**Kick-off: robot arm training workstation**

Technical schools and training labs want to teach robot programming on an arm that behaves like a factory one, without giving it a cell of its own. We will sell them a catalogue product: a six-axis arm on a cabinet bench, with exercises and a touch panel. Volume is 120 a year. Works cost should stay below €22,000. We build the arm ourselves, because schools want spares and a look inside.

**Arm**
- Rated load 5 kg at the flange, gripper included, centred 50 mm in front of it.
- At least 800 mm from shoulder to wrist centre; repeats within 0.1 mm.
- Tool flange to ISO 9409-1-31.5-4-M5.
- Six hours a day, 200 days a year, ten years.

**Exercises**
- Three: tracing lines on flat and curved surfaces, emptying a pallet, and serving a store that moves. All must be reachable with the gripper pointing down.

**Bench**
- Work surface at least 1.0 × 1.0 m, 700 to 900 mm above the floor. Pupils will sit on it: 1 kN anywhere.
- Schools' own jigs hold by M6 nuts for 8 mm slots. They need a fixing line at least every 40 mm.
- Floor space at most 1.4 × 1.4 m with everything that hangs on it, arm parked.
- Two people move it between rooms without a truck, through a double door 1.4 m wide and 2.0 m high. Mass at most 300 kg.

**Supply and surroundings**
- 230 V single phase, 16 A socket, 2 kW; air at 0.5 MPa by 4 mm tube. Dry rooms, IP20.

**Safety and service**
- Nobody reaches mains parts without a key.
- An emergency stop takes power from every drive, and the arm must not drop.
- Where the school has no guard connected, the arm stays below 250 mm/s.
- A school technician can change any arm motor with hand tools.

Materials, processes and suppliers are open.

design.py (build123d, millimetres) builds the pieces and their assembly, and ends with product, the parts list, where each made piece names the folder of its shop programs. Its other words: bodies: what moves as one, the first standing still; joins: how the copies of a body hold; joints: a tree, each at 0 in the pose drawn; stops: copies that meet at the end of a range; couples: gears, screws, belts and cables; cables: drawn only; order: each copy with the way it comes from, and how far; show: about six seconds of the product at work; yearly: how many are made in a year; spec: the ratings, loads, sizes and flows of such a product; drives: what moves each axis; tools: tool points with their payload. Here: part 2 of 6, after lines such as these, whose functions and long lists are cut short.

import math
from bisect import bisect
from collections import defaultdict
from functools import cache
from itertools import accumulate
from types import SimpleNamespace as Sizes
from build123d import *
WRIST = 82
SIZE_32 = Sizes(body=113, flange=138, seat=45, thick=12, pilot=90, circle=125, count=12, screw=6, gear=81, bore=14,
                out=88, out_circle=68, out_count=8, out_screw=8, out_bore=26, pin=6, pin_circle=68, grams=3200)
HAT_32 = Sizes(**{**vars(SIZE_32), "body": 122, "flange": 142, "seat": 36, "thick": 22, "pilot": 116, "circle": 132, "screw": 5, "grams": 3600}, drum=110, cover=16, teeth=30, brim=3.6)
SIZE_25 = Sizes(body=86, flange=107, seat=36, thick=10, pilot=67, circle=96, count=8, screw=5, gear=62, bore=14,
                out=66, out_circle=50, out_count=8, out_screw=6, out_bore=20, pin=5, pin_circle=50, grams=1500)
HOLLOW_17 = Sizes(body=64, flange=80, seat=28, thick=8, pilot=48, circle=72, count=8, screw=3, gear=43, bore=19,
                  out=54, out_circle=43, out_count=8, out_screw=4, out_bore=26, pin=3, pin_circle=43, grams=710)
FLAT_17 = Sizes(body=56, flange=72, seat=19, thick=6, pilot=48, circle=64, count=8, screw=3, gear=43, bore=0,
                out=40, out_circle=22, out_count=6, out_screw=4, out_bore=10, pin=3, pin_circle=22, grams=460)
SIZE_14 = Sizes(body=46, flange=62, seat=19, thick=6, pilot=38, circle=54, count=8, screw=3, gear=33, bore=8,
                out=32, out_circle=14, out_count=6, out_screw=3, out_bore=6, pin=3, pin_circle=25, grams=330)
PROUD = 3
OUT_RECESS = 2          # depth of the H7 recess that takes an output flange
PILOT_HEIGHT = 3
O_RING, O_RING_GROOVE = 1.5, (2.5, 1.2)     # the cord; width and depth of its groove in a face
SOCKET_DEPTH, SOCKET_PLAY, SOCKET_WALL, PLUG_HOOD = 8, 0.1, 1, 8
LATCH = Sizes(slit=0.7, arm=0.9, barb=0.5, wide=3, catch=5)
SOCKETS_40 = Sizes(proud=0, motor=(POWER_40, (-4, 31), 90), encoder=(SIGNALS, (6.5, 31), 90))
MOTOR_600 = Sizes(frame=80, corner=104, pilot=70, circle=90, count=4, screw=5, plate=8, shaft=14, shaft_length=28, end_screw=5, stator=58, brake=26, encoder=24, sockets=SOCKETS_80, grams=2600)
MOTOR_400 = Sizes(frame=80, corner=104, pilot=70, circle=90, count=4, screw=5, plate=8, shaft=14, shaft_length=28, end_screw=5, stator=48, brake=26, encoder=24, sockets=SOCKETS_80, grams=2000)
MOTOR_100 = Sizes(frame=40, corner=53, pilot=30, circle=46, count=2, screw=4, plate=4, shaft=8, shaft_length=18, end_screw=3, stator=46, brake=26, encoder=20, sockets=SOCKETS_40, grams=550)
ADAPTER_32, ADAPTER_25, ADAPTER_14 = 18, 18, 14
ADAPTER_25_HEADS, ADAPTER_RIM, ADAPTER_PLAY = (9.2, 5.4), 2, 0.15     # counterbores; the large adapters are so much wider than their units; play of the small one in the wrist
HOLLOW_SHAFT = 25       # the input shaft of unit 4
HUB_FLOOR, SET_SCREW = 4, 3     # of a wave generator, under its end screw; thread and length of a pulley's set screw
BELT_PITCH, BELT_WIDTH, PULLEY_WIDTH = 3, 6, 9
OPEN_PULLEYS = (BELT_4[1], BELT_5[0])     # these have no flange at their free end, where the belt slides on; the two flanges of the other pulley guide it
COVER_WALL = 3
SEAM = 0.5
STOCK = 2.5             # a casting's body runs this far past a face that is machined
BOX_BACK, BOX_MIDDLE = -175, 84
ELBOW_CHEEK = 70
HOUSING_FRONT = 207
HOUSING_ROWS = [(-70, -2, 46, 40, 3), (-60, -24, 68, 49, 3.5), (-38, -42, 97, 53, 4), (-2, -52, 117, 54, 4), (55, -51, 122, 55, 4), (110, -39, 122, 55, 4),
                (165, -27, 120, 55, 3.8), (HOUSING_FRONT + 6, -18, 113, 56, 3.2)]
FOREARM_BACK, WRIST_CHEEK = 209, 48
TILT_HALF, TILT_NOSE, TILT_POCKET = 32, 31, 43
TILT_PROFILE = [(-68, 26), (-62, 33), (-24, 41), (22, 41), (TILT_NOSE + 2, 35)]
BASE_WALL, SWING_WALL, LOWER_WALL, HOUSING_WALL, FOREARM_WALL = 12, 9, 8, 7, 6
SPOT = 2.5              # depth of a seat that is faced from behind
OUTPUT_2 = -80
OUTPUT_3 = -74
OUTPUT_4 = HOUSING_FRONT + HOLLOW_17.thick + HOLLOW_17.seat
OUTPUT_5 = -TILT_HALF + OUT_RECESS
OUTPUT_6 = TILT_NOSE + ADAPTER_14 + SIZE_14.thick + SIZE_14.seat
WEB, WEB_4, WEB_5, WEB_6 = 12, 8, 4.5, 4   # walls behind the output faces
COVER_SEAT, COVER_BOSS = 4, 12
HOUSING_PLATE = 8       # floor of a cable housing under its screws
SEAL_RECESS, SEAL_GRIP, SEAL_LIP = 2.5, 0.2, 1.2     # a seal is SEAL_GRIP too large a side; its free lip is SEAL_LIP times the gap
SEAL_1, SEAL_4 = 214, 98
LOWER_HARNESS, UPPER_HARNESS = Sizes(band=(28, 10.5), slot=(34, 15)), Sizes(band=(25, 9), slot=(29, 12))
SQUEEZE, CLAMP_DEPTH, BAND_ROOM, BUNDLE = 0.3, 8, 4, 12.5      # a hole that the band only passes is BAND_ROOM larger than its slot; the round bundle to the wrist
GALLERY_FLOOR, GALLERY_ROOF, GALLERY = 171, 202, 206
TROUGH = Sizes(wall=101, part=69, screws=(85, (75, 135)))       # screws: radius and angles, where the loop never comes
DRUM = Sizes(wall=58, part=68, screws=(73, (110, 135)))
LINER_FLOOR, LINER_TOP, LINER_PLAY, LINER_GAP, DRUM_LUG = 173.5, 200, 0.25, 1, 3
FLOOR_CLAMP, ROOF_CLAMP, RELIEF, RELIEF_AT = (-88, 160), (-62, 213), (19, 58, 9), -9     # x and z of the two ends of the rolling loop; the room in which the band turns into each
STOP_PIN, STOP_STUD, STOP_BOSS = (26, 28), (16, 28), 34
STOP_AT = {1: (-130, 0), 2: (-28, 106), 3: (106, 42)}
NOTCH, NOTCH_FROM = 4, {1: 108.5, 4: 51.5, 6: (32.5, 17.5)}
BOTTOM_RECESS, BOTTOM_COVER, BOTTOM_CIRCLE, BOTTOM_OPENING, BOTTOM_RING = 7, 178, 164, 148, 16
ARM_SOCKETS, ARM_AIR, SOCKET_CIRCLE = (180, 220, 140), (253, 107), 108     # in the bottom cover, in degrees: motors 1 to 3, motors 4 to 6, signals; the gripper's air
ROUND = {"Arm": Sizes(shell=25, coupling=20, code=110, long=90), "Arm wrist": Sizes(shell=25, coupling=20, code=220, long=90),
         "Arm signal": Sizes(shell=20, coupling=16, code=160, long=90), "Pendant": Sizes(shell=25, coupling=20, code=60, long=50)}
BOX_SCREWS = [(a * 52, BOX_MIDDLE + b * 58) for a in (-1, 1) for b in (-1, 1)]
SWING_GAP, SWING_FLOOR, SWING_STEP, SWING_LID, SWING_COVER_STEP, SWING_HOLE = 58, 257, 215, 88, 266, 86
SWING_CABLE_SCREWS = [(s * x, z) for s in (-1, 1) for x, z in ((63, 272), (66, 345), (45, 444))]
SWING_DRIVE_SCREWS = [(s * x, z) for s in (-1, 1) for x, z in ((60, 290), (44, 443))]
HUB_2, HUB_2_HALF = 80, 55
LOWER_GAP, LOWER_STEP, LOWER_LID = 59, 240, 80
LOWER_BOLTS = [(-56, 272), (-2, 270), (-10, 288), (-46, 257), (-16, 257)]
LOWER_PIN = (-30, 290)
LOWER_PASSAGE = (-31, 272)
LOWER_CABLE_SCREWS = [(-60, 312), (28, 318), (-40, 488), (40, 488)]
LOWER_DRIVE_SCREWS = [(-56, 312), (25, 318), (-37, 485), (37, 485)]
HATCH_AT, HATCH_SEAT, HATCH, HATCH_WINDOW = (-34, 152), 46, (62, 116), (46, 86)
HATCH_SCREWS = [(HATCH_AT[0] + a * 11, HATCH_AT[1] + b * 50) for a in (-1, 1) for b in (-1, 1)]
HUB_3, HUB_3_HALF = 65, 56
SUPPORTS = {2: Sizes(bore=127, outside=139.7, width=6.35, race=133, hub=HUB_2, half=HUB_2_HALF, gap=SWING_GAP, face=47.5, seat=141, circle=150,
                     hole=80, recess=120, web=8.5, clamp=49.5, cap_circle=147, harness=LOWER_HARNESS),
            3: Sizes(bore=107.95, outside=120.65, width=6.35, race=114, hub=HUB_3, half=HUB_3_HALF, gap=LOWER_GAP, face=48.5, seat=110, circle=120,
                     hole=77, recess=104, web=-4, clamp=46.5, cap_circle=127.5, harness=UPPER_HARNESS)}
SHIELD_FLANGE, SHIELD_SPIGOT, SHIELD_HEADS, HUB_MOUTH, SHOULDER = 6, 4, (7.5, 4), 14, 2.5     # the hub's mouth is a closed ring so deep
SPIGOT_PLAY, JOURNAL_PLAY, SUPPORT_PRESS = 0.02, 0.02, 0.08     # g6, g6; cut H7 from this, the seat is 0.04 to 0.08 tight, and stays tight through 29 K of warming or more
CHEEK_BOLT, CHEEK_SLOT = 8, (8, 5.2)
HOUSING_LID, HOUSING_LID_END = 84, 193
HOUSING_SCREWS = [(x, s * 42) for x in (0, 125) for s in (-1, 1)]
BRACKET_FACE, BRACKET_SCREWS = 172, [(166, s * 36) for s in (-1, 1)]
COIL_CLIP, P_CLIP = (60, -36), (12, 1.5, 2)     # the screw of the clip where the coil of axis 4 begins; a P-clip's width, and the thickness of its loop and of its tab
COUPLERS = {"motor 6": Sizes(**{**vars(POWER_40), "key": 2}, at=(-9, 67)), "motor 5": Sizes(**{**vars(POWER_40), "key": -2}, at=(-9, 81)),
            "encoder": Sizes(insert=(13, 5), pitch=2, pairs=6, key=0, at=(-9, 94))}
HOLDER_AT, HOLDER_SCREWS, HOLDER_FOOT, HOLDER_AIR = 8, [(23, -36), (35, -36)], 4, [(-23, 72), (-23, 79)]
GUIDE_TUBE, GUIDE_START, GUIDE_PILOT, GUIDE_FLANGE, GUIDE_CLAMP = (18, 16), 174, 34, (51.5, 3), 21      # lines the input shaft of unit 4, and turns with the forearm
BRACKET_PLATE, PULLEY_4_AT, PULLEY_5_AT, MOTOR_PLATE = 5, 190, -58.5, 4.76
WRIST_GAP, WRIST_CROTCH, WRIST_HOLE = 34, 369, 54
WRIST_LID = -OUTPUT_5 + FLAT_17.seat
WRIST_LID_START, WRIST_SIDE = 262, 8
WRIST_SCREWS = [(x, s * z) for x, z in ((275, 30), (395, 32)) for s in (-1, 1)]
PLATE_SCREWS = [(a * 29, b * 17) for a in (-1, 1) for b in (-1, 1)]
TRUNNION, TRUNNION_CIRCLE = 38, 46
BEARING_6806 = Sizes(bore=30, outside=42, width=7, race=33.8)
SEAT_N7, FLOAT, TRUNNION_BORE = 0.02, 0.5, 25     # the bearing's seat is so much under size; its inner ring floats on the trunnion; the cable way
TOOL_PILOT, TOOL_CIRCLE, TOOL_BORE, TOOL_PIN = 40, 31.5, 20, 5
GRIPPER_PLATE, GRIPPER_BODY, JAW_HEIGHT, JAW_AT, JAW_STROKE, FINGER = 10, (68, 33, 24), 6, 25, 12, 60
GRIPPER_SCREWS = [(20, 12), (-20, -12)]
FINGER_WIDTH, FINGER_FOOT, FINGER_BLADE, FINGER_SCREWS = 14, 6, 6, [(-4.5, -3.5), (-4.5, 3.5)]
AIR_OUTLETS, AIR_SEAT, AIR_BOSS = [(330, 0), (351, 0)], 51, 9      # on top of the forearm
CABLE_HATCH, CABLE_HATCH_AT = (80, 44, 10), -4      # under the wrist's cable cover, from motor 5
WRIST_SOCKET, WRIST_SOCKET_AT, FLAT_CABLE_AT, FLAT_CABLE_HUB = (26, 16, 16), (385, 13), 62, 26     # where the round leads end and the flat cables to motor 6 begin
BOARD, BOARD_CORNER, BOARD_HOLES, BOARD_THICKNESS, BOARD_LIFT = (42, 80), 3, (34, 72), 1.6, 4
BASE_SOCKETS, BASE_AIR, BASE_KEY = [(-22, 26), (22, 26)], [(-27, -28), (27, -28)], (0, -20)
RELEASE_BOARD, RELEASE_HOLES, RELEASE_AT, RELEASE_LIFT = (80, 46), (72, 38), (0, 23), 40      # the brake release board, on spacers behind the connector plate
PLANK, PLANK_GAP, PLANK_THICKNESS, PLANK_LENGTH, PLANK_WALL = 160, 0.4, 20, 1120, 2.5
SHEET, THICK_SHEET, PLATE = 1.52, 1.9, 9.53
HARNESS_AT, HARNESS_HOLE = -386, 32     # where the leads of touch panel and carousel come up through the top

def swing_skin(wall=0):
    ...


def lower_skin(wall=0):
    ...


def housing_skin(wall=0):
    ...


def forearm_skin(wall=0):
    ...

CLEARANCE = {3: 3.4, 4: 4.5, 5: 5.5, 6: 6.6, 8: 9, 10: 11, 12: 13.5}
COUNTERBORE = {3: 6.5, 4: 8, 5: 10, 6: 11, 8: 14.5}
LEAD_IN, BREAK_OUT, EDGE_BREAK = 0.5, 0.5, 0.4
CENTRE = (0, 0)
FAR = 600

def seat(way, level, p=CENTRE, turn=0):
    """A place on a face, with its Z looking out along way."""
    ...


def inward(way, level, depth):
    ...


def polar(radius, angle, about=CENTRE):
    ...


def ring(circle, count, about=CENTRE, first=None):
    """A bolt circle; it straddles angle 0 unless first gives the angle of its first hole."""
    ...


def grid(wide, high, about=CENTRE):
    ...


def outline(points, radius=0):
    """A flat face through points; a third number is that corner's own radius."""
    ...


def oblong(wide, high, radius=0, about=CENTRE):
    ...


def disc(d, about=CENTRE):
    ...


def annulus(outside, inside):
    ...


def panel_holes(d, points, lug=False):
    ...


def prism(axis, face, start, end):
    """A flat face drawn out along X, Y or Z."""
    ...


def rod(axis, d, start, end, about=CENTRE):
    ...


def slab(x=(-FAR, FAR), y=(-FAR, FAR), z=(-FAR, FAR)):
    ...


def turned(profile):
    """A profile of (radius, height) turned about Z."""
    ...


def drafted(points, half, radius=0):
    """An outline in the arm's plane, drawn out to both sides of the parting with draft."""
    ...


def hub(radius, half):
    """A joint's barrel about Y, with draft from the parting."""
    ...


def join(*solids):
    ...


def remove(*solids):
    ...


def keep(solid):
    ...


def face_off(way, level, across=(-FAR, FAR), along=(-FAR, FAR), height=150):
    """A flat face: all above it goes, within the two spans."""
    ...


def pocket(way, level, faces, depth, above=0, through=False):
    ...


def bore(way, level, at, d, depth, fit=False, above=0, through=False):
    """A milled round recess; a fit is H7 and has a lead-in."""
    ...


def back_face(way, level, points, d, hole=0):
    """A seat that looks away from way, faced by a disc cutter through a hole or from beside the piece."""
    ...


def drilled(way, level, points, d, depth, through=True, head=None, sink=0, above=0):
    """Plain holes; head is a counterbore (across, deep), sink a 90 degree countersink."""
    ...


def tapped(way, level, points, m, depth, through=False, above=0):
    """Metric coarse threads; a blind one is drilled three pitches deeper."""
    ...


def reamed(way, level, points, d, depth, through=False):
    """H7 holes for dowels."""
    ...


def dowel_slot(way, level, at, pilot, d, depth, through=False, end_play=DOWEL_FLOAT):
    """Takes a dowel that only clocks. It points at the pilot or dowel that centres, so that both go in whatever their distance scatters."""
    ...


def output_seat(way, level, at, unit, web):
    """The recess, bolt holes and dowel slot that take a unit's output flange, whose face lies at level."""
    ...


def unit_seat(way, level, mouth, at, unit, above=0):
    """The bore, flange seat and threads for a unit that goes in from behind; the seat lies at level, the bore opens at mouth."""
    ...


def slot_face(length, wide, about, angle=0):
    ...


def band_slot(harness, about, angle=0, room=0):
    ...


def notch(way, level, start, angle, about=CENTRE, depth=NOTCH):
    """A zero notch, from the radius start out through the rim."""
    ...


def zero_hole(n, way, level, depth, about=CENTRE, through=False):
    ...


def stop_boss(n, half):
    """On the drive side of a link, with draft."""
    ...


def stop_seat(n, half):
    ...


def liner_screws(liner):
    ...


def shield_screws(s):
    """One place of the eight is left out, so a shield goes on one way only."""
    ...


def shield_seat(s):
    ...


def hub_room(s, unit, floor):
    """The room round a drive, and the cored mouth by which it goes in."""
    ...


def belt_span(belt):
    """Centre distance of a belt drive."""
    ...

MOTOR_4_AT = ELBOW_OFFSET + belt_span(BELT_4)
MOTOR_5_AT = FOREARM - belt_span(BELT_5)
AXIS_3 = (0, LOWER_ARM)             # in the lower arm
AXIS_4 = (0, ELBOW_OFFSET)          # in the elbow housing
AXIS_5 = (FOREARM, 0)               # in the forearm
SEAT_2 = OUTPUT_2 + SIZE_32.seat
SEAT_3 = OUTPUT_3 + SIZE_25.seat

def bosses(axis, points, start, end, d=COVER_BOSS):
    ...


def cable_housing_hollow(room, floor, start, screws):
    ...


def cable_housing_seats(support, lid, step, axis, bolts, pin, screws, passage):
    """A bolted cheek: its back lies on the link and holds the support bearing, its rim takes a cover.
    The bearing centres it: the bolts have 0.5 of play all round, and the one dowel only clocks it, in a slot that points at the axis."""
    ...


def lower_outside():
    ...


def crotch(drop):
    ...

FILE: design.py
@cache
def lower_hollow():
    with BuildPart() as hollow:
        join(lower_skin(LOWER_WALL))
        remove(prism("Y", crotch(LOWER_WALL + 3), -LOWER_GAP - LOWER_WALL, FAR), slab(y=(LOWER_GAP - 14, FAR), z=(LOWER_STEP - 12, FAR)))
        remove(rod("Y", 2 * ELBOW_CHEEK, -FAR, 0, AXIS_3), rod("Y", 2 * HUB_2, -FAR, SEAT_2 + SPOT), *bosses("Y", LOWER_DRIVE_SCREWS[:2], -FAR, -LOWER_GAP, 16))
        remove(prism("Y", oblong(HATCH[0] + 6, HATCH[1] + 6, 10, HATCH_AT), HATCH_SEAT - 8, FAR), rod("Y", STOP_BOSS, -FAR, STOP_STUD[1] + 2 - HUB_2_HALF, STOP_AT[2]))
        remove(rod("Y", 2 * HUB_2 + 14, SUPPORTS[2].face - HUB_MOUTH, FAR))
        join(*hub_room(SUPPORTS[2], SIZE_32, SEAT_2 + SPOT), prism("Y", crotch(0), -LOWER_GAP, LOWER_GAP + 6))
        join(prism("Y", band_slot(UPPER_HARNESS, LOWER_PASSAGE, room=BAND_ROOM), LOWER_GAP - 20, LOWER_GAP + 6))
        join(prism("Y", oblong(*HATCH_WINDOW, 4, HATCH_AT), HATCH_SEAT - 12, HATCH_SEAT + 14))
    return hollow.part


@cache
def make_lower_arm():
    lid, around = OUTPUT_3 - WEB, (-HUB_2 - 8, HUB_2 + 8)
    with BuildPart() as arm:
        join(lower_outside())
        remove(lower_hollow())
        face_off("+Y", LOWER_GAP, along=(LOWER_STEP, FAR))
        tapped("+Y", LOWER_GAP, LOWER_BOLTS, CHEEK_BOLT, 14, through=True)
        reamed("+Y", LOWER_GAP, [LOWER_PIN], 5, 7)
        shield_seat(SUPPORTS[2])
        pocket("+Y", HATCH_SEAT, oblong(*HATCH, 9, HATCH_AT), 0, above=9)
        tapped("+Y", HATCH_SEAT, HATCH_SCREWS, 4, 8, through=True)
        bore("+Y", -LOWER_GAP, AXIS_3, SIZE_25.body + 3, -LOWER_GAP - OUTPUT_3 - OUT_RECESS)
        output_seat("+Y", OUTPUT_3, AXIS_3, SIZE_25, WEB)
        zero_hole(3, "+Y", -LOWER_GAP, -LOWER_GAP - lid, AXIS_3, through=True)
        face_off("-Y", lid)
        bore("-Y", lid, AXIS_3, 32, WEB, through=True)
        tapped("-Y", lid, LOWER_DRIVE_SCREWS, 4, 9)
        face_off("-Y", -HUB_2_HALF, around, around)
        unit_seat("-Y", SEAT_2, -HUB_2_HALF, CENTRE, SIZE_32)
        zero_hole(2, "-Y", -HUB_2_HALF, 10)
        stop_seat(2, HUB_2_HALF)
    return arm.part


@cache
def lower_housing_hollow():
    return cable_housing_hollow(lower_skin(LOWER_WALL), LOWER_GAP + HOUSING_PLATE + 2, LOWER_STEP + LOWER_WALL, LOWER_CABLE_SCREWS)


@cache
def make_lower_arm_cable_housing():
    with BuildPart() as housing:
        join(lower_skin())
        remove(lower_housing_hollow())
        cable_housing_seats(SUPPORTS[3], LOWER_LID, LOWER_STEP, AXIS_3, LOWER_BOLTS, LOWER_PIN, LOWER_CABLE_SCREWS, LOWER_PASSAGE)
    return housing.part


@cache
def elbow_outside():
    with BuildPart() as outside:
        join(housing_skin(), hub(HUB_3, HUB_3_HALF + STOCK), stop_boss(3, HUB_3_HALF))
        keep(drafted([(HOUSING_ROWS[0][0], -200), (300, -200), (300, 200), (HOUSING_ROWS[0][0], 200)], 100))
    return outside.solid()


@cache
def elbow_hollow():
    with BuildPart() as hollow:
        join(housing_skin(HOUSING_WALL))
        keep(slab(x=(-FAR, HOUSING_LID_END + 1)))
        remove(rod("Y", 2 * HUB_3, -FAR, SEAT_3 + SPOT), *bosses("Z", HOUSING_SCREWS, HOUSING_LID - 15, FAR, 16))
        remove(*[prism("Z", oblong(14, 26, 6, (x, y + math.copysign(7, y))), HOUSING_LID - 15, FAR) for x, y in [*BRACKET_SCREWS, *HOLDER_SCREWS, COIL_CLIP]])
        remove(rod("Y", STOP_BOSS, -FAR, STOP_STUD[1] + 2 - HUB_3_HALF, STOP_AT[3]))
        remove(rod("Y", 2 * HUB_3 + 12, SUPPORTS[3].face - HUB_MOUTH, FAR))
        join(*hub_room(SUPPORTS[3], SIZE_25, SEAT_3 + SPOT))
    return hollow.solid()


@cache
def make_elbow_housing():
    with BuildPart() as housing:
        join(elbow_outside())
        remove(elbow_hollow())
        shield_seat(SUPPORTS[3])
        face_off("-Y", -HUB_3_HALF, (-90, 90), (-90, 90))
        unit_seat("-Y", SEAT_3, -HUB_3_HALF, CENTRE, SIZE_25)
        zero_hole(3, "-Y", -HUB_3_HALF, 10)
        stop_seat(3, HUB_3_HALF)
        face_off("+Z", HOUSING_LID, (-FAR, HOUSING_LID_END))
        tapped("+Z", HOUSING_LID, [*HOUSING_SCREWS, *BRACKET_SCREWS, *HOLDER_SCREWS, COIL_CLIP], 4, 9)
        face_off("+X", HOUSING_FRONT)
        notch("+X", HOUSING_FRONT, NOTCH_FROM[4], 180, AXIS_4)
        bore("+X", HOUSING_FRONT, AXIS_4, HOLLOW_17.pilot, HOUSING_FRONT - HOUSING_LID_END - 1, fit=True, through=True)
        tapped("+X", HOUSING_FRONT, ring(HOLLOW_17.circle, HOLLOW_17.count, AXIS_4), HOLLOW_17.screw, 8)
    return housing.part


@cache
def forearm_hollow():
    side = WRIST_LID - WRIST_SIDE
    with BuildPart() as hollow:
        join(forearm_skin(FOREARM_WALL))
        keep(slab(x=(FOREARM_BACK + 8, WRIST_CROTCH - FOREARM_WALL)))
        remove(slab(x=(OUTPUT_4 - OUT_RECESS - STOCK, OUTPUT_4 + WEB_4 + SPOT)), *[slab(x=(OUTPUT_4, FAR), y=(s * side, s * FAR)) for s in (-1, 1)])
        remove(*bosses("Z", AIR_OUTLETS, AIR_SEAT - AIR_BOSS, FAR, 20))
        join(rod("X", HOLLOW_17.flange + 6, FOREARM_BACK - 12, FOREARM_BACK + 9), rod("X", WRIST_HOLE, WRIST_CROTCH - 8, WRIST_CROTCH + 1))
        join(prism("Z", oblong(200, 2 * WRIST_GAP, 5, (WRIST_CROTCH + 100, 0)), -80, 80))
        join(prism("Y", oblong(46, 44, 5, (MOTOR_5_AT, 0)), -WRIST_LID - 6, 1 - side), prism("Y", oblong(*CABLE_HATCH, (MOTOR_5_AT + CABLE_HATCH_AT, 0)), side - 1, WRIST_LID + 6))
    return hollow.part


@cache
def make_forearm():
    cheek = WRIST_LID - WRIST_GAP
    with BuildPart() as forearm:
        join(forearm_skin())
        remove(forearm_hollow())
        face_off("-Y", -WRIST_LID, (WRIST_LID_START, FAR))
        bore("-Y", -WRIST_LID, AXIS_5, FLAT_17.body, cheek, fit=True, through=True)
        tapped("-Y", -WRIST_LID, ring(FLAT_17.circle, FLAT_17.count, AXIS_5), FLAT_17.screw, 8)
        tapped("-Y", -WRIST_LID, WRIST_SCREWS[:2] + [(MOTOR_5_AT + x, z) for x, z in PLATE_SCREWS], 4, WRIST_SIDE, through=True)
        tapped("-Y", -WRIST_LID, WRIST_SCREWS[2:], 4, 9)
        face_off("+Y", WRIST_LID, (WRIST_LID_START, FAR))
        bore("+Y", WRIST_LID, AXIS_5, TRUNNION, cheek, fit=True, through=True)
        tapped("+Y", WRIST_LID, ring(TRUNNION_CIRCLE, 4, AXIS_5), 3, 8)
        tapped("+Y", WRIST_LID, WRIST_SCREWS[:2], 4, WRIST_SIDE, through=True)
        tapped("+Y", WRIST_LID, [*WRIST_SCREWS[2:], WRIST_SOCKET_AT], 4, 9)
        zero_hole(5, "+Y", WRIST_LID, cheek, AXIS_5, through=True)
        for p in AIR_OUTLETS:
            bore("+Z", AIR_SEAT, p, 18, 0, above=5)
        tapped("+Z", AIR_SEAT, AIR_OUTLETS, 12, AIR_BOSS, through=True)
        face_off("-X", FOREARM_BACK)
        bore("-X", FOREARM_BACK, CENTRE, SEAL_4, SEAL_RECESS)
        notch("-X", FOREARM_BACK, NOTCH_FROM[4], 180)
        bore("-X", OUTPUT_4 - OUT_RECESS, CENTRE, HOLLOW_17.body + 4, 0, above=STOCK + 1)
        bore("-X", OUTPUT_4 - OUT_RECESS, CENTRE, GUIDE_PILOT, OUT_RECESS + WEB_4 + SPOT, through=True)
        output_seat("-X", OUTPUT_4, CENTRE, HOLLOW_17, WEB_4)
        back_face("-X", OUTPUT_4 + WEB_4, [CENTRE], HOLLOW_17.out_circle + 9, GUIDE_PILOT)
    return forearm.part


# ================================================================ the arm's covers
def cover(skin, room, way, level, screws, extent=None, inside=None):
    """A shell cut from a link's skin at the plane of its rim, with a counterbored boss at each screw."""
    far, axis = inward(way, level, -FAR), way[1]
    with BuildPart() as hollow:
        join(room)
        keep(slab(**{axis.lower(): (inward(way, level, 1), far)}, **(inside or {})))
        remove(*bosses(axis, screws, inward(way, level, 2), far))
    with BuildPart() as shell:
        join(skin)
        keep(slab(**{axis.lower(): (level, far)}, **(extent or {})))
        remove(hollow.part)
        remove(*bosses(axis, screws, inward(way, level, -COVER_SEAT), far, COUNTERBORE[4]), *bosses(axis, screws, inward(way, level, 1), far, CLEARANCE[4]))
    return shell.solid()


def stepped(axis, step, way=1):
    """Where a cover ends against a step of its link, with an end wall."""
    return [{axis: (step + way * by, way * FAR)} for by in (2 * SEAM, 2 * SEAM + COVER_WALL)]


def make_swing_drive_cover():
    with BuildPart() as piece:
        join(cover(swing_skin(), swing_skin(COVER_WALL), "-Y", OUTPUT_2 - WEB, SWING_DRIVE_SCREWS, *stepped("z", SWING_COVER_STEP)))
    return piece.part


def make_swing_cable_cover():
    with BuildPart() as piece:
        join(cover(swing_skin(), swing_skin(COVER_WALL), "+Y", SWING_LID, SWING_CABLE_SCREWS, *stepped("z", SWING_STEP)))
    return piece.part


def make_elbow_drive_cover():
    with BuildPart() as piece:
        join(cover(lower_skin(), lower_skin(COVER_WALL), "-Y", OUTPUT_3 - WEB, LOWER_DRIVE_SCREWS))
    return piece.part


def make_elbow_cable_cover():
    with BuildPart() as piece:
        join(cover(lower_skin(), lower_skin(COVER_WALL), "+Y", LOWER_LID, LOWER_CABLE_SCREWS))
    return piece.part


def make_housing_top_cover():
    with BuildPart() as piece:
        join(cover(housing_skin(), housing_skin(COVER_WALL), "+Z", HOUSING_LID, HOUSING_SCREWS, {"x": (-FAR, HOUSING_LID_END - 2 * SEAM)}))
    return piece.part


def make_wrist_belt_cover():
    with BuildPart() as piece:
        join(cover(forearm_skin(), forearm_skin(COVER_WALL), "-Y", -WRIST_LID, WRIST_SCREWS, *stepped("x", WRIST_LID_START)))
    return piece.part


def make_wrist_cable_cover():
    with BuildPart() as piece:
        join(cover(forearm_skin(), forearm_skin(COVER_WALL), "+Y", WRIST_LID, WRIST_SCREWS, *stepped("x", WRIST_LID_START)))
    return piece.part


def make_board_hatch():
    posts = grid(*BOARD_HOLES, HATCH_AT)
    with BuildPart() as hatch:
        join(lower_skin())
        keep(prism("Y", oblong(HATCH[0] - 2 * SEAM, HATCH[1] - 2 * SEAM, 9 - SEAM, HATCH_AT), HATCH_SEAT, FAR))
        join(*bosses("Y", posts, HATCH_SEAT - BOARD_LIFT, HATCH_SEAT + 1, 7.5))
        remove(*bosses("Y", posts, HATCH_SEAT - BOARD_LIFT - 1, HATCH_SEAT + 5, 2.3))
        remove(*bosses("Y", HATCH_SCREWS, HATCH_SEAT + 3, FAR, COUNTERBORE[4]), *bosses("Y", HATCH_SCREWS, 0, FAR, CLEARANCE[4]))
    return hatch.part


def make_harness_trough():
    """Stands still with the loop's outer run, and rises past the split between base and swing."""
    outside = GALLERY / 2 - LINER_PLAY
    with BuildPart() as trough:
        join(turned([(TROUGH.part, GALLERY_FLOOR), (outside - LEAD_IN, GALLERY_FLOOR), (outside, GALLERY_FLOOR + LEAD_IN), (outside, LINER_TOP), (TROUGH.wall + LEAD_IN, LINER_TOP),
                     (TROUGH.wall, LINER_TOP - LEAD_IN), (TROUGH.wall, LINER_FLOOR), (TROUGH.part + 1, LINER_FLOOR), (TROUGH.part, LINER_FLOOR - 1)]))
        remove(prism("Z", oblong(RELIEF[0] - 3, RELIEF[1] - 3, RELIEF[2] - 2, (FLOOR_CLAMP[0], RELIEF_AT)), GALLERY_FLOOR, LINER_FLOOR))
        remove(*bosses("Z", liner_screws(TROUGH), GALLERY_FLOOR, LINER_FLOOR, CLEARANCE[4]))
    return trough.part


def make_harness_drum():
    """Turns with the swing, round the reducer's turning body; the loop's inner run lies on it and stands on its brim."""
    inside, foot, lug = HAT_32.drum / 2 + LINER_PLAY, GALLERY_FLOOR + LINER_GAP, DRUM.screws[0] + COVER_BOSS / 2
    with BuildPart() as drum:
        join(*[Rot(0, 0, angle) * prism("Z", oblong(lug, COVER_BOSS + 4, 5, (lug / 2, 0)), LINER_TOP - DRUM_LUG, LINER_TOP) for angle in DRUM.screws[1]])
        remove(rod("Z", inside + DRUM.wall, foot, FAR), *bosses("Z", liner_screws(DRUM), foot, FAR, CLEARANCE[4]))
        join(turned([(inside + 1, foot), (DRUM.part, foot), (DRUM.part, LINER_FLOOR - LEAD_IN), (DRUM.part - LEAD_IN, LINER_FLOOR), (DRUM.wall, LINER_FLOOR),
                     (DRUM.wall, LINER_TOP), (inside, LINER_TOP), (inside, foot + 1)]))
    return drum.part


def make_plug_holder():
    """Hangs from the elbow housing's rim; the sockets for the wrist's loom snap into it."""
    (first, side), (last, _) = HOLDER_SCREWS
    low, top, end = COUPLERS["motor 6"].at[1] - 9, COUPLERS["encoder"].at[1] + 10, last + 6
    with BuildPart() as holder:
        join(prism("X", outline([(side + 8, low, 3), (4, low, 3), (4, top, 3), (side + 12, top, 3), (side - 4, HOUSING_LID + HOLDER_FOOT), (side - 4, HOUSING_LID), (side + 8, HOUSING_LID)]), HOLDER_AT, HOLDER_AT + LATCH.catch))
        join(slab((HOLDER_AT, end), (side - 4, side + 8), (HOUSING_LID, HOUSING_LID + HOLDER_FOOT)))
        remove(*bosses("Z", HOLDER_SCREWS, 0, FAR, CLEARANCE[4]), *bosses("X", HOLDER_AIR, 0, first, 5))
        for kind in COUPLERS.values():
            (long, wide), middle = shroud(kind)
            remove(coupler_face(kind) * prism("Z", oblong(long + 2 * (LATCH.slit + LATCH.arm + SOCKET_PLAY), wide + 2 * LINER_PLAY, 0, middle), -20, 0))
    return holder.part


# ================================================================ the arm's turned and milled pieces
def plate(face, thickness):
    extrude(face, thickness, dir=(0, 0, 1))


def cut_through(*faces):
    extrude(list(faces), FAR / 4, dir=(0, 0, 1), both=True, mode=Mode.SUBTRACT)


def discs(d, points):
    return [disc(d, p) for p in points]


def adapter_profile(unit, motor, thick):
    """Pilot bore and O-ring step toward the unit, pilot bore toward the motor. A wave generator that is smaller than the motor's pilot passes through."""
    r = (unit.flange + (-ADAPTER_PLAY if unit is SIZE_14 else ADAPTER_RIM)) / 2
    near, far, step = unit.pilot / 2, motor.pilot / 2, O_RING_GROOVE[1]
    hole = unit.gear / 2 if unit.gear < motor.pilot else motor.shaft / 2 + 7
    c, deep = LEAD_IN, PILOT_HEIGHT + 0.3
    return [(near + 1.35 * O_RING, 0), (r - c, 0), (r, c), (r, thick - c), (r - c, thick), (far + c, thick), (far, thick - c), (far, thick - deep),
            (hole, thick - deep), (hole, deep), (near, deep), (near, step + 0.3), (near + 0.3, step), (near + 1.35 * O_RING, step)]


def motor_holes(motor, about=CENTRE, first=45):
    return ring(motor.circle, motor.count, about, first)


def unit_screws(unit):
    """Those that clamp adapter and unit together, and those that hold a size 32 unit alone while its motor is out."""
    holes = ring(unit.circle, unit.count)
    both = holes[::3] if unit in (SIZE_32, HAT_32) else holes
    return both, [p for p in holes if p not in both]


def motor_o_ring(motor):
    return motor.pilot + 4


def adapter(unit, motor, thick, heads=None):
    (both, alone), middle, (wide, deep) = unit_screws(unit), motor_o_ring(motor) + O_RING, O_RING_GROOVE
    with BuildPart() as piece:
        join(turned(adapter_profile(unit, motor, thick)))
        pocket("+Z", thick, Face(disc(middle + wide).outer_wire(), [disc(middle - wide).outer_wire()]), deep)
        drilled("+Z", thick, both, CLEARANCE[unit.screw], thick, head=heads)
        if alone:
            drilled("+Z", thick, alone, COUNTERBORE[unit.screw], thick)
        tapped("+Z", thick, motor_holes(motor), motor.screw, 2 * motor.screw)
    return piece.part


def make_motor_adapter_32():
    return adapter(SIZE_32, MOTOR_600, ADAPTER_32)


def make_base_motor_adapter():
    return adapter(HAT_32, MOTOR_600, ADAPTER_32)


def make_motor_adapter_25():
    return adapter(SIZE_25, MOTOR_400, ADAPTER_25, ADAPTER_25_HEADS)


def make_motor_adapter_14():
    return adapter(SIZE_14, MOTOR_100, ADAPTER_14)


def shield_profile(s):
    """z = 0 is the hub's face. The spigot slides into the hub, and the greased journal into the support bearing."""
    top, spigot, journal, hole, room, c = s.gap - s.face + s.width, (s.seat - SPIGOT_PLAY) / 2, (s.bore - JOURNAL_PLAY) / 2, s.hole / 2, s.recess / 2, LEAD_IN
    outside = [(spigot - c, -SHIELD_SPIGOT), (spigot, c - SHIELD_SPIGOT), (spigot, 0), (s.hub, 0), (s.hub, SHIELD_FLANGE - 0.3), (s.hub - 0.3, SHIELD_FLANGE),
               (journal, SHIELD_FLANGE), (journal, top - c), (journal - c, top)]
    if s.web > 0:
        return [*outside, (hole + c, top), (hole, top - c), (hole, s.web), (room, s.web), (room, c - SHIELD_SPIGOT), (room + c, -SHIELD_SPIGOT)]
    return [*outside, (room + c, top), (room, top - c), (room, s.web + CLAMP_DEPTH), (hole, s.web + CLAMP_DEPTH), (hole, s.web + c), (hole + c, s.web)]


def shield(s):
    """Closes a hub round its motor, and is unscrewed to change the drive. It carries the cable side of the joint, and the clamp at the turning end of the harness's loop."""
    with BuildPart() as piece:
        join(turned(shield_profile(s)))
        drilled("+Z", SHIELD_FLANGE, shield_screws(s), CLEARANCE[4], SHIELD_FLANGE, head=SHIELD_HEADS)
        tapped("+Z", SHIELD_FLANGE, ring(s.circle, 2, first=90), 4, SHIELD_FLANGE, through=True)  # two of its screws jack it off here
        pocket("-Z", s.web, band_slot(s.harness, (-s.clamp, 0), 90), s.gap - s.face + s.width - s.web if s.web > 0 else CLAMP_DEPTH + BREAK_OUT, through=s.web > 0)
    return piece.part


def make_shoulder_shield():
    return shield(SUPPORTS[2])


def make_elbow_shield():
    return shield(SUPPORTS[3])


def bearing_cap(s):
    """Keeps the outer ring of a support bearing on its shoulder."""
    with BuildPart() as piece:
        plate(annulus(s.cap_circle + 7, round(s.outside - 4)), SHEET)
        cut_through(*discs(CLEARANCE[3], ring(s.cap_circle, 6)))
    return piece.part


def make_shoulder_bearing_cap():
    return bearing_cap(SUPPORTS[2])


def make_elbow_bearing_cap():
    return bearing_cap(SUPPORTS[3])


def guide_tube_profile():
    """z = 0 lies on the forearm's web, under the heads of the output screws; the tube runs back through the reducer and its pulley."""
    (outer, inner), (flange, thick), c = (d / 2 for d in GUIDE_TUBE), GUIDE_FLANGE, 0.3
    tip, pilot, grip = GUIDE_START - OUTPUT_4 - WEB_4, GUIDE_PILOT / 2 - 0.05, GUIDE_CLAMP / 2
    return [(inner + c, tip), (outer - c, tip), (outer, tip + c), (outer, 1 - WEB_4), (pilot - c, 1 - WEB_4), (pilot, 1 + c - WEB_4), (pilot, 0), (flange / 2 - c, 0), (flange / 2, c),
            (flange / 2, thick - c), (flange / 2 - c, thick), (grip + c, thick), (grip, thick - c), (grip, thick - CLAMP_DEPTH), (inner, thick - CLAMP_DEPTH), (inner, tip + c)]

def make_guide_tube():
    with BuildPart() as piece:
        join(turned(guide_tube_profile()))
        drilled("+Z", GUIDE_FLANGE[1], ring(HOLLOW_17.out_circle, HOLLOW_17.out_count), CLEARANCE[HOLLOW_17.out_screw], GUIDE_FLANGE[1])
    return piece.part


def bracket_outline():
    low, high, foot = MOTOR_4_AT - 24, MOTOR_4_AT + 23, HOUSING_LID + 8
    half = [(26, low, 3), (26, HOUSING_LID, 3.5), (43, HOUSING_LID, 0), (43, foot, 1), (26, foot, 3.5), (26, high, 5)]
    return outline(half + [(-y, z, r) for y, z, r in half[::-1]])


def make_motor_bracket():
    """Carries motor 4; its slots set the belt's tension."""
    back, front, axis = BRACKET_FACE - 12, BRACKET_FACE + BRACKET_PLATE, (0, MOTOR_4_AT)
    with BuildPart() as bracket:
        join(prism("X", bracket_outline(), back, front))
        pocket("+X", front, [slot_face(MOTOR_100.pilot + 3.2, MOTOR_100.pilot + 0.2, axis, 90)], BRACKET_PLATE + 1)
        pocket("+X", front, [slot_face(7.5, CLEARANCE[4], p, 90) for p in motor_holes(MOTOR_100, axis, -45)], BRACKET_PLATE + 1)
        pocket("-X", back, oblong(MOTOR_100.frame + 2, 66, 7, axis), BRACKET_FACE - back)
        drilled("+Z", HOUSING_LID + 8, BRACKET_SCREWS, CLEARANCE[4], 8)
    return bracket.part


def make_motor_plate():
    """Carries motor 5; its slots set the belt's tension."""
    with BuildPart() as piece:
        plate(oblong(74, 50, 4), MOTOR_PLATE)
        cut_through(disc(MOTOR_100.pilot + 0.3), *[slot_face(8, CLEARANCE[4], p) for p in PLATE_SCREWS])
        tapped("+Z", MOTOR_PLATE, motor_holes(MOTOR_100), 4, MOTOR_PLATE, through=True)
    return piece.part


def tilt_profile():
    (back, _), (front, _), r = TILT_PROFILE[0], TILT_PROFILE[-1], SIZE_14.flange / 2
    return [(0, back), *[(radius, x) for x, radius in TILT_PROFILE], (r + 0.3, front), (r, front - 0.3), (r, TILT_NOSE), (0, TILT_NOSE)]


def make_wrist_housing():
    front, inner = TILT_PROFILE[-1][0], TILT_POCKET / 2
    deep = MOTOR_100.stator + MOTOR_100.brake + MOTOR_100.encoder + 1
    with BuildPart() as housing:
        join(Rot(0, 90, 0) * turned(tilt_profile()))
        pocket("+X", TILT_NOSE, oblong(TILT_POCKET, TILT_POCKET, 8.2), deep)
        tapped("+X", TILT_NOSE, ring(SIZE_14.circle, SIZE_14.count), SIZE_14.screw, 8)
        notch("+X", front, NOTCH_FROM[6][0], -90)
        face_off("+Y", TILT_HALF)
        bore("+Y", TILT_HALF, CENTRE, 30, 2 * TILT_HALF - OUT_RECESS - WEB_5)
        bore("+Y", TILT_HALF, CENTRE, BEARING_6806.outside - 2 * SHOULDER, TILT_HALF - inner + 3, through=True)  # runs out past the pocket's round corners
        bore("+Y", TILT_HALF, CENTRE, BEARING_6806.outside - SEAT_N7, BEARING_6806.width, fit=True)
        reamed("+Y", OUTPUT_5 + WEB_5, [CENTRE], 10, 16, through=True)  # the datum that lines the two seats up
        zero_hole(5, "+Y", TILT_HALF, 6)
        face_off("-Y", -TILT_HALF)
        output_seat("-Y", OUTPUT_5, CENTRE, FLAT_17, WEB_5)
    return housing.part


def trunnion_profile():
    """z = 0 lies on the forearm's cheek; the tip slides into the 6806 bearing, g6."""
    shoulder, tip, c = TILT_HALF + FLOAT - WRIST_LID, TILT_HALF - BEARING_6806.width - WRIST_LID, LEAD_IN
    seat_r, spigot = (BEARING_6806.bore - 0.02) / 2, TRUNNION / 2 - 0.01
    neck, way, land = WRIST_GAP - WRIST_LID, TRUNNION_BORE / 2, BEARING_6806.race / 2 - 0.1
    return [(way + c, 4), (way, 4 - c), (way, tip + c), (way + c, tip), (seat_r - c, tip), (seat_r, tip + c), (seat_r, shoulder), (land, shoulder), (land, neck),
            (spigot - c, neck), (spigot, neck + c), (spigot, 0), (27 - c, 0), (27, c), (27, 4 - c), (27 - c, 4)]


def make_wrist_trunnion():
    with BuildPart() as trunnion:
        join(turned(trunnion_profile()))
        drilled("+Z", 4, ring(TRUNNION_CIRCLE, 4), CLEARANCE[3], 4)
    return trunnion.part


def tool_flange_profile():
    """z = 0 is the output face of unit 6."""
    face, r, back, bore_r, c = WRIST - OUTPUT_6, TOOL_PILOT / 2, SIZE_14.out / 2, TOOL_BORE / 2, LEAD_IN
    return [(2.5, 0), (back, 0), (back, c - OUT_RECESS), (back + c, -OUT_RECESS), (r - c, -OUT_RECESS), (r, c - OUT_RECESS), (r, face - c), (r - c, face),
            (bore_r + c, face), (bore_r, face - c), (bore_r, WEB_6), (2.5, WEB_6)]


def make_tool_flange():
    """ISO 9409-1-31.5-4-M5."""
    face = WRIST - OUTPUT_6
    with BuildPart() as flange:
        join(turned(tool_flange_profile()))
        tapped("+Z", face, ring(TOOL_CIRCLE, 4), 5, 7.5)
        reamed("+Z", face, [polar(TOOL_CIRCLE / 2, 90)], TOOL_PIN, 6)
        notch("+Z", face, NOTCH_FROM[6][1], -90)
        drilled("-Z", 0, ring(SIZE_14.out_circle, SIZE_14.out_count), CLEARANCE[3], WEB_6)
        dowel_slot("-Z", 0, polar(SIZE_14.pin_circle / 2, 0), CENTRE, SIZE_14.pin, 3.7, end_play=0.2)
    return flange.part


def gripper_adapter_profile():
    r, spigot, c = 28, TOOL_BORE / 2 - 0.01, LEAD_IN
    return [(0, -4), (spigot - c, -4), (spigot, c - 4), (spigot, 0), (r - c, 0), (r, c), (r, GRIPPER_PLATE - c), (r - c, GRIPPER_PLATE), (0, GRIPPER_PLATE)]


def make_gripper_adapter():
    with BuildPart() as piece:
        join(turned(gripper_adapter_profile()))
        drilled("+Z", GRIPPER_PLATE, ring(TOOL_CIRCLE, 4), CLEARANCE[5], GRIPPER_PLATE, head=(9.2, 5.4))
        dowel_slot("+Z", GRIPPER_PLATE, polar(TOOL_CIRCLE / 2, 90), CENTRE, TOOL_PIN, GRIPPER_PLATE, through=True)
        tapped("+Z", GRIPPER_PLATE, [(x, -y) for x, y in GRIPPER_SCREWS], 4, GRIPPER_PLATE, through=True)
    return piece.part


def finger_outline():
    inner = 8 - FINGER_BLADE
    return outline([(-8, 0), (8, 0), (8, FINGER - 12), (inner + 2.5, FINGER), (inner, FINGER), (inner, FINGER_FOOT, 3.5), (-8, FINGER_FOOT)])


def make_finger():
    with BuildPart() as finger:
        join(prism("Y", finger_outline(), -FINGER_WIDTH / 2, FINGER_WIDTH / 2))
        drilled("-Z", 0, FINGER_SCREWS, CLEARANCE[3], FINGER_FOOT)
    return finger.part


def socket_spots(angles):
    return [polar(SOCKET_CIRCLE / 2, a) for a in angles]


def make_bottom_cover():
    with BuildPart() as piece:
        plate(disc(BOTTOM_COVER), THICK_SHEET)
        cut_through(*discs(CLEARANCE[4], ring(BOTTOM_CIRCLE, 4)), *discs(12.4, socket_spots(ARM_AIR)))
        for kind, at in zip(ROUND.values(), socket_spots(ARM_SOCKETS)):
            cut_through(*panel_holes(kind.shell, [at]))
    return piece.part


def make_connector_plate():
    with BuildPart() as piece:
        plate(oblong(126, 138, 16), THICK_SHEET)
        cut_through(*discs(CLEARANCE[4], [(y, z - BOX_MIDDLE) for y, z in BOX_SCREWS]), *discs(CLEARANCE[3], grid(*RELEASE_HOLES, RELEASE_AT)))
        cut_through(*panel_holes(20, BASE_SOCKETS), *discs(12.4, BASE_AIR), *panel_holes(22, [BASE_KEY], lug=True))
    return piece.part


def make_encoder_board():
    with BuildPart() as board:
        plate(oblong(*BOARD, BOARD_CORNER), BOARD_THICKNESS)
        cut_through(*discs(3.2, grid(*BOARD_HOLES)))
    return board.part


def make_brake_release_board():
    with BuildPart() as board:
        plate(oblong(*RELEASE_BOARD, BOARD_CORNER), BOARD_THICKNESS)
        cut_through(*discs(3.2, grid(*RELEASE_HOLES)))
    return board.part


# ================================================================ bought: drives
def keyed(d, start, end, key_from, key_to, play=0):
    """A shaft or its bore, with a parallel key to DIN 6885."""
    wide, proud = (5, 2) if d == 14 else (3, 1.2)
    return [rod("Z", d, start, end), slab(x=(0, d / 2 + proud + play), y=(-wide / 2, wide / 2), z=(key_from, key_to))]


def roller_race(unit, play):
    top = unit.seat / 2
    v = min(0.45 * (unit.body - unit.out) / 2, (top - PROUD) / 2 - 0.6)
    r, z = unit.out / 2 + play, (PROUD + top) / 2
    return [(r, z - v), (r + v, z), (r, z + v), (r, top)]


def make_roller_bearing(unit):
    """The outer ring of a unit's crossed roller bearing. A unit's output face is z = 0, its input toward +z."""
    with BuildPart() as piece:
        join(turned([(unit.out / 2 + 0.05, PROUD), *roller_race(unit, 0.05), (unit.body / 2, unit.seat / 2), (unit.body / 2, PROUD + 0.5), (unit.body / 2 - 0.5, PROUD)]))
    return piece.part


def make_circular_spline(unit):
    g, back, shaft = unit.gear / 2, unit.seat + unit.thick, {19: HOLLOW_SHAFT, 0: MOTOR_100.shaft}.get(unit.bore)
    input_end = [(shaft / 2 + 0.05, back + PILOT_HEIGHT), (shaft / 2 + 0.05, back + 0.5), (g + 0.2, back + 0.5)] if shaft else [(g + 0.2, back + PILOT_HEIGHT)]
    with BuildPart() as piece:
        join(turned([(g + 2, unit.seat / 2), (unit.body / 2, unit.seat / 2), (unit.body / 2, unit.seat), (unit.flange / 2, unit.seat), (unit.flange / 2, back),
                     (unit.pilot / 2, back), (unit.pilot / 2, back + PILOT_HEIGHT), *input_end, (g + 0.2, unit.seat), (g + 2, unit.seat - 2)]))
        cut_through(*discs(CLEARANCE[unit.screw], ring(unit.circle, unit.count)))
    return piece.part


def make_flexspline(unit):
    """The toothed cup, on the output flange that is the bearing's inner ring."""
    g, top, rim, hole = unit.gear / 2, unit.seat / 2, unit.seat + unit.thick - 0.5, unit.out_bore / 2
    neck = min(g, unit.out / 2) - 2
    middle = [(hole, top + 1.5)] if unit is HOLLOW_17 else [(0, top + 1.5), (0, 4), (hole, 4)]
    with BuildPart() as piece:
        join(turned([(hole, 0), (unit.out / 2 - 0.3, 0), (unit.out / 2, 0.3), *roller_race(unit, 0), (neck, top), (neck, top + 0.5), (g, top + 0.5), (g, rim),
                     (g - 0.8, rim), (g - 0.8, top + 1.5), *middle]))
        remove(*bosses("Z", ring(unit.out_circle, unit.out_count), 0, top - 1.5, unit.out_screw), rod("Z", unit.pin, 0, 1.5 * unit.pin, (unit.pin_circle / 2, 0)))
    return piece.part


def hat_race(unit, play):
    r, end, v = unit.drum / 2 + play, unit.seat + unit.thick - unit.brim, 5
    middle = (unit.teeth + end) / 2
    return [(r, middle - v), (r + v, middle), (r, middle + v), (r, end)]


def make_hat_bearing(unit):
    """The outer ring, with the collar that centres it in the base."""
    *race, (r, end) = hat_race(unit, 0.05)
    with BuildPart() as piece:
        join(turned([(r, unit.teeth), *race, (r, end), (unit.flange / 2, end), (unit.flange / 2, unit.seat), (unit.body / 2, unit.seat),
                     (unit.body / 2, unit.teeth + 0.5), (unit.body / 2 - 0.5, unit.teeth)]))
        cut_through(*discs(CLEARANCE[unit.screw], ring(unit.circle, unit.count)))
    return piece.part


def make_hat_spline(unit):
    """The circular spline, between the output flange and the bearing's inner ring."""
    g, race, hole = unit.gear / 2, hat_race(unit, 0), unit.out_bore / 2
    with BuildPart() as piece:
        join(turned([(hole, 0), (unit.out / 2 - 0.3, 0), (unit.out / 2, 0.3), (unit.out / 2, PROUD), (unit.drum / 2 - 1, PROUD), (unit.drum / 2, PROUD + 1), *race, (g + 2, race[-1][1]),
                     (g + 2, unit.teeth + 2), (g + 0.2, unit.teeth), (g + 0.2, unit.cover), (0, unit.cover), (0, 4), (hole, 4)]))
        remove(*bosses("Z", ring(unit.out_circle, unit.out_count), 0, unit.cover - 1, unit.out_screw), rod("Z", unit.pin, 0, 1.5 * unit.pin, (unit.pin_circle / 2, 0)))
    return piece.part


def make_hat_flexspline(unit):
    """Its brim lies between the outer ring and the motor's adapter."""
    g, back, boss = unit.gear / 2, unit.seat + unit.thick, unit.drum / 2 + 1
    with BuildPart() as piece:
        join(turned([(g - 0.8, unit.cover + 1), (g, unit.cover + 1), (g, back - 2), (boss, back - 2), (boss, back - unit.brim), (unit.flange / 2, back - unit.brim), (unit.flange / 2, back),
                     (unit.pilot / 2, back), (unit.pilot / 2, back + PILOT_HEIGHT), (unit.pilot / 2 - 2, back + PILOT_HEIGHT), (unit.pilot / 2 - 2, back - 1), (g - 0.8, back - 1)]))
        cut_through(*discs(CLEARANCE[unit.screw], ring(unit.circle, unit.count)))
    return piece.part


def shaft_tip(unit, motor, adapter):
    return unit.seat + unit.thick + adapter - motor.shaft_length


def make_wave_generator(unit, motor=None, adapter=0):
    """With a shaft of its own for a pulley, or with a keyed hub that an end screw draws onto the motor's shaft."""
    r = unit.gear / 2 - 0.85
    low, high = (unit.cover + 1.5, unit.teeth) if unit is HAT_32 else (unit.seat + 0.5, unit.seat + unit.thick - 0.5)
    with BuildPart() as piece:
        join(turned([(0, low), (r, low), (r, high), (r - 1.5, high), (r - 1.5, high - 1), (0.8 * r, high - 1), (0.8 * r, high), (0, high)]))
        if unit is HOLLOW_17:
            end = OUTPUT_4 - PULLEY_4_AT + PULLEY_WIDTH
            join(*keyed(HOLLOW_SHAFT, 0, end, end - PULLEY_WIDTH, end))
            remove(rod("Z", unit.bore, -1, FAR))
        elif unit is FLAT_17:
            end = OUTPUT_5 - PULLEY_5_AT + PULLEY_WIDTH
            join(*keyed(MOTOR_100.shaft, low, end, end - PULLEY_WIDTH, end))
        else:
            tip = shaft_tip(unit, motor, adapter)
            join(rod("Z", unit.bore + 10, min(tip - HUB_FLOOR, high), unit.seat + unit.thick + 8.5))
            remove(rod("Z", COUNTERBORE[motor.end_screw], 0, tip - HUB_FLOOR))
            remove(*keyed(unit.bore, tip, FAR, tip, FAR, 0.1), rod("Z", CLEARANCE[motor.end_screw], 0, FAR))
    return piece.part


def socket_face(motor, lead):
    _, at, turn = getattr(motor.sockets, lead)
    return seat("+X", motor.frame / 2 + motor.sockets.proud, at, turn)


def latch(wall, at=0):
    """A sprung arm with a barb, beside a wall at y = wall; its root lies above z = 0."""
    near, far = wall + LATCH.slit, wall + LATCH.slit + LATCH.arm
    side = [(wall - 0.5, 0), (near, 0), (near, -SOCKET_DEPTH), (far - 0.3, -SOCKET_DEPTH), (far + LATCH.barb, -LATCH.catch), (far, -LATCH.catch), (far, 2), (wall - 0.5, 2)]
    return prism("X", outline(side), at - LATCH.wide / 2, at + LATCH.wide / 2)


def shroud(kind):
    """The size and middle of the wall round a socket."""
    beside, more = LATCH.slit + LATCH.arm + LATCH.barb, 2 * (SOCKET_PLAY + SOCKET_WALL)
    return (kind.insert[0] + more, kind.insert[1] + beside + more), (0, beside / 2)


def socket_room(kind, face):
    """Takes a plug's insert, and its latch in a channel that is also its key."""
    (long, wide), floor = (size + 2 * SOCKET_PLAY for size in kind.insert), -SOCKET_DEPTH - 0.2
    across, channel = [kind.key + s * (LATCH.wide / 2 + SOCKET_PLAY) for s in (-1, 1)], wide / 2 + LATCH.slit + LATCH.arm
    remove(face * prism("Z", oblong(long, wide, 1.5), floor, 0), face * slab(across, (0, channel), (floor, 0)), face * slab(across, (0, channel + LATCH.barb), (floor, -LATCH.catch)))


def make_stator(motor):
    """A servo motor's case, with its two sockets toward +x. The mounting face is z = 0, the shaft toward -z."""
    square = motor.frame
    with BuildPart() as piece:
        plate(oblong(square, square), motor.stator)
        keep(rod("Z", motor.corner, 0, FAR))
        for x, y in ring(motor.circle, 4):
            wide = 1.9 * motor.screw
            remove(prism("Z", oblong(wide + 20, wide + 20, wide / 2, (x + math.copysign(10, x), y + math.copysign(10, y))), motor.plate, FAR))
        join(rod("Z", motor.pilot, 0.5 - PILOT_HEIGHT, 0))
        for lead in ("motor", "encoder"):
            kind, face = getattr(motor.sockets, lead)[0], socket_face(motor, lead)
            if motor.sockets.proud:
                size, middle = shroud(kind)
                join(face * prism("Z", oblong(*size, 2, middle), -motor.sockets.proud, 0))
            socket_room(kind, face)
        remove(rod("Z", 0.5 * square + 0.6, motor.plate + 2, motor.stator - 6), rod("Z", motor.shaft + 0.06, -10, FAR))
        cut_through(*discs(CLEARANCE[motor.screw], motor_holes(motor)))
    return piece.part


def plug_insert(kind, face=Location()):
    chimneys = [((k - (kind.pairs - 1) / 2) * kind.pitch, s * kind.pitch / 2) for k in range(kind.pairs) for s in (-1, 1)]
    join(face * prism("Z", oblong(*kind.insert, 1.5), -SOCKET_DEPTH, 0), face * latch(kind.insert[1] / 2, kind.key))
    remove(*[face * prism("Z", oblong(kind.pitch / 2, kind.pitch / 2, 0, p), -SOCKET_DEPTH, -1) for p in chimneys])


def make_lead_plug(kind):
    """On a motor the lead leaves toward +x, in a coupler straight back."""
    with BuildPart() as piece:
        plate(oblong(*kind.insert, 1.5), PLUG_HOOD)
        plug_insert(kind)
    return piece.part


COUPLER_NOSE, COUPLER_LENGTH = 10, 16


def coupler_face(kind):
    return seat("+X", HOLDER_AT + COUPLER_NOSE, kind.at)


def make_lead_socket(kind):
    """Its mouth is z = 0; it snaps into the holder from behind."""
    (long, wide), middle = shroud(kind)
    with BuildPart() as piece:
        join(prism("Z", oblong(long, wide, 2, middle), -COUPLER_LENGTH, 0), prism("Z", oblong(long + 6, 6, 1, middle), -COUPLER_NOSE - 2, -COUPLER_NOSE))
        join(*[Pos(*middle, -COUPLER_NOSE) * Rot(180, 0, turn) * latch(long / 2) for turn in (-90, 90)])
        socket_room(kind, Location())
    return piece.part


def make_wrist_plug():
    """Carries both inserts for motor 6 through the trunnion, and turns with it. Its head stands under the cable cover, and is the hub of the flat cables' spiral."""
    head = FLAT_CABLE_AT - MOTOR_100.frame / 2
    with BuildPart() as piece:
        join(rod("Z", TRUNNION_BORE - 4, 0, head), rod("Z", FLAT_CABLE_HUB, head - 4, head + 4))
        for kind, (across, _), turn in (SOCKETS_40.motor, SOCKETS_40.encoder):
            plug_insert(kind, Location((across, 0, 0), (0, 0, turn)))
    return piece.part


def make_wrist_socket():
    """About its screw."""
    long, wide, high = WRIST_SOCKET
    with BuildPart() as piece:
        plate(oblong(12, 14, 2, (0, 2)), 3)
        join(prism("Z", oblong(long, wide, 2, (0, WRIST_SOCKET_AT[1])), 0, high))
        cut_through(disc(CLEARANCE[4]))
    return piece.part


def make_rotor(motor):
    with BuildPart() as piece:
        join(*keyed(motor.shaft, -motor.shaft_length, motor.stator + motor.brake + 8, -motor.shaft_length, -0.5 * motor.shaft_length))
        join(rod("Z", 0.5 * motor.frame, motor.plate + 2.5, motor.stator - 6.5))
        join(rod("Z", 0.7 * motor.frame, motor.stator + 4, motor.stator + 7), rod("Z", 0.5 * motor.frame, motor.stator + motor.brake + 6, motor.stator + motor.brake + 8))
        remove(rod("Z", motor.end_screw, -motor.shaft_length, 2 * motor.end_screw - motor.shaft_length))
    return piece.part


def make_brake(motor):
    """Spring-applied, round the rotor's friction disc."""
    with BuildPart() as piece:
        join(rod("Z", 0.95 * motor.frame, motor.stator, motor.stator + motor.brake))
        remove(rod("Z", 0.7 * motor.frame + 2, motor.stator + 3.8, motor.stator + 7.2), rod("Z", motor.shaft + 2, 0, FAR))
    return piece.part


def make_encoder(motor):
    """Absolute, round the rotor's code disc."""
    start = motor.stator + motor.brake
    with BuildPart() as piece:
        join(rod("Z", 0.75 * motor.frame, start, start + motor.encoder))
        fillet(piece.edges().sort_by(Axis.Z)[-1], 3)
        remove(rod("Z", 0.5 * motor.frame + 4, start, start + 10))
    return piece.part


def pulley_radius(teeth):
    return teeth * BELT_PITCH / math.pi / 2 - 0.38


def make_pulley(teeth, shaft):
    r = pulley_radius(teeth)
    with BuildPart() as piece:
        join(rod("Z", 2 * r, 1, PULLEY_WIDTH))
        cut_through(*discs(1.9, ring(2 * r - 0.5, teeth)))
        join(rod("Z", 2 * r + 4, 0, 1))
        if teeth not in OPEN_PULLEYS:
            join(rod("Z", 2 * r + 4, PULLEY_WIDTH - 1, PULLEY_WIDTH))
        remove(*keyed(shaft, -1, FAR, -1, FAR, 0.1), rod("Y", SET_SCREW, 0, FAR, (0, PULLEY_WIDTH / 2)))
    return piece.part


def make_belt(belt):
    """The reducer's pulley is at the origin, the motor's toward +x."""
    small, large, span = pulley_radius(belt[0]), pulley_radius(belt[1]), belt_span(belt)
    angle = math.degrees(math.acos((large - small) / span))

    def run(by):
        a, b, c, d = ((*polar(r + by, s * angle, (x, 0)), 0) for r, x, s in ((large, 0, 1), (large, 0, -1), (small, span, -1), (small, span, 1)))
        return Wire([Edge.make_three_point_arc(a, (-large - by, 0, 0), b), Edge.make_line(b, c), Edge.make_three_point_arc(c, (span + small + by, 0, 0), d), Edge.make_line(d, a)])

    with BuildPart() as piece:
        plate(Pos(0, 0, (PULLEY_WIDTH - BELT_WIDTH) / 2) * Face(run(1.2), [run(0)]), BELT_WIDTH)
    return piece.part


def make_o_ring(inside):
    with BuildPart() as piece:
        Torus((inside + O_RING) / 2, O_RING / 2)
    return piece.part


def make_lip_seal(d, gap):
    """Pressed into a recess of d; its lip crosses the gap, and presses on the next link."""
    r, lip = d / 2 + SEAL_GRIP, SEAL_LIP * gap
    with BuildPart() as piece:
        join(turned([(r - 3.5, -SEAL_RECESS), (r, -SEAL_RECESS), (r, 0), (r - 2, 0), (r - 1, lip), (r - 2.2, lip), (r - 3.5, 0)]))
    return piece.part


def make_swing_stop():
    """A steel pin with a collar, in a polyurethane sleeve 5 thick. The sleeve bears a drive's peak torque; a run-away at full speed bends the pin, which is then changed."""
    with BuildPart() as piece:
        join(rod("Z", STOP_PIN[0], 0, STOP_PIN[1]), rod("Z", STOP_STUD[0], -STOP_STUD[1], 0))
        fillet(piece.edges().sort_by(Axis.Z)[-1], 2.5)
        remove(prism("Z", hexagon(8), STOP_PIN[1] - 6, STOP_PIN[1]))
    return piece.part


def make_blanking_plug(hole, wall):
    r = hole / 2
    with BuildPart() as piece:
        join(turned([(0, 2), (r + 2, 2), (r + 3.5, 0), (r, 0), (r, -wall), (r + 0.7, -wall), (r - 0.5, -wall - 3), (r - 2, -wall - 3), (r - 2, 0), (0, 0)]))
    return piece.part


def make_grommet(hole, wall):
    r = hole / 2
    with BuildPart() as piece:
        join(turned([(r - 2, 2), (r + 2, 2), (r + 2.5, 0), (r, 0), (r, -wall), (r + 0.7, -wall), (r - 0.5, -wall - 2), (r - 2, -wall - 2)]))
    return piece.part


def make_lead_seal(leads):
    """Fills its hole through the plank, and closes on each lead."""
    r = HARNESS_HOLE / 2
    with BuildPart() as piece:
        join(turned([(0, 2), (r + 2, 2), (r + 2.5, 0), (r, 0), (r, -PLANK_THICKNESS), (r + 0.7, -PLANK_THICKNESS), (r - 0.5, -PLANK_THICKNESS - 2), (0, -PLANK_THICKNESS - 2)]))
        cut_through(*[disc(d, p) for d, p in leads])
    return piece.part


def make_harness_clamp(harness):
    """A split rubber sleeve that grips the band at one end of a loop; it is long along X."""
    long, wide = (size + 2 * SQUEEZE for size in harness.slot)
    with BuildPart() as piece:
        plate(slot_face(long + 3, wide, CENTRE), 1.5)
        join(prism("Z", slot_face(long, wide, CENTRE), -CLAMP_DEPTH, 0))
        cut_through(oblong(*harness.band, 2.5))
    return piece.part


def make_bundle_clamp():
    with BuildPart() as piece:
        plate(disc(GUIDE_CLAMP + 5), 1.5)
        join(rod("Z", GUIDE_CLAMP + 2 * SQUEEZE, -CLAMP_DEPTH, 0))
        cut_through(disc(BUNDLE))
    return piece.part


def clip_loop(d):
    """Where the cable lies in a P-clip, from its screw: along X and Z."""
    return d / 2 + P_CLIP[1] + 7, d / 2 + P_CLIP[1]


def make_p_clip(d):
    """DIN 3016, rubber-lined; the cable passes along Y."""
    (wide, loop, tab), at = P_CLIP, clip_loop(d)
    with BuildPart() as piece:
        plate(oblong(at[0] + 6, wide, 1, (at[0] / 2 - 3, 0)), tab)
        join(rod("Y", d + 2 * loop, -wide / 2, wide / 2, at))
        remove(rod("Y", d, -wide, wide, at), rod("Z", CLEARANCE[4], -1, tab))
    return piece.part


def make_ring_lug():
    with BuildPart() as piece:
        plate(disc(8), 1.5)
        join(slab(x=(0, 6), y=(-2, 2), z=(0, 1.5)), slab(x=(5, 14), y=(-2, 2), z=(0, 4)))
        cut_through(disc(4.3))
    return piece.part
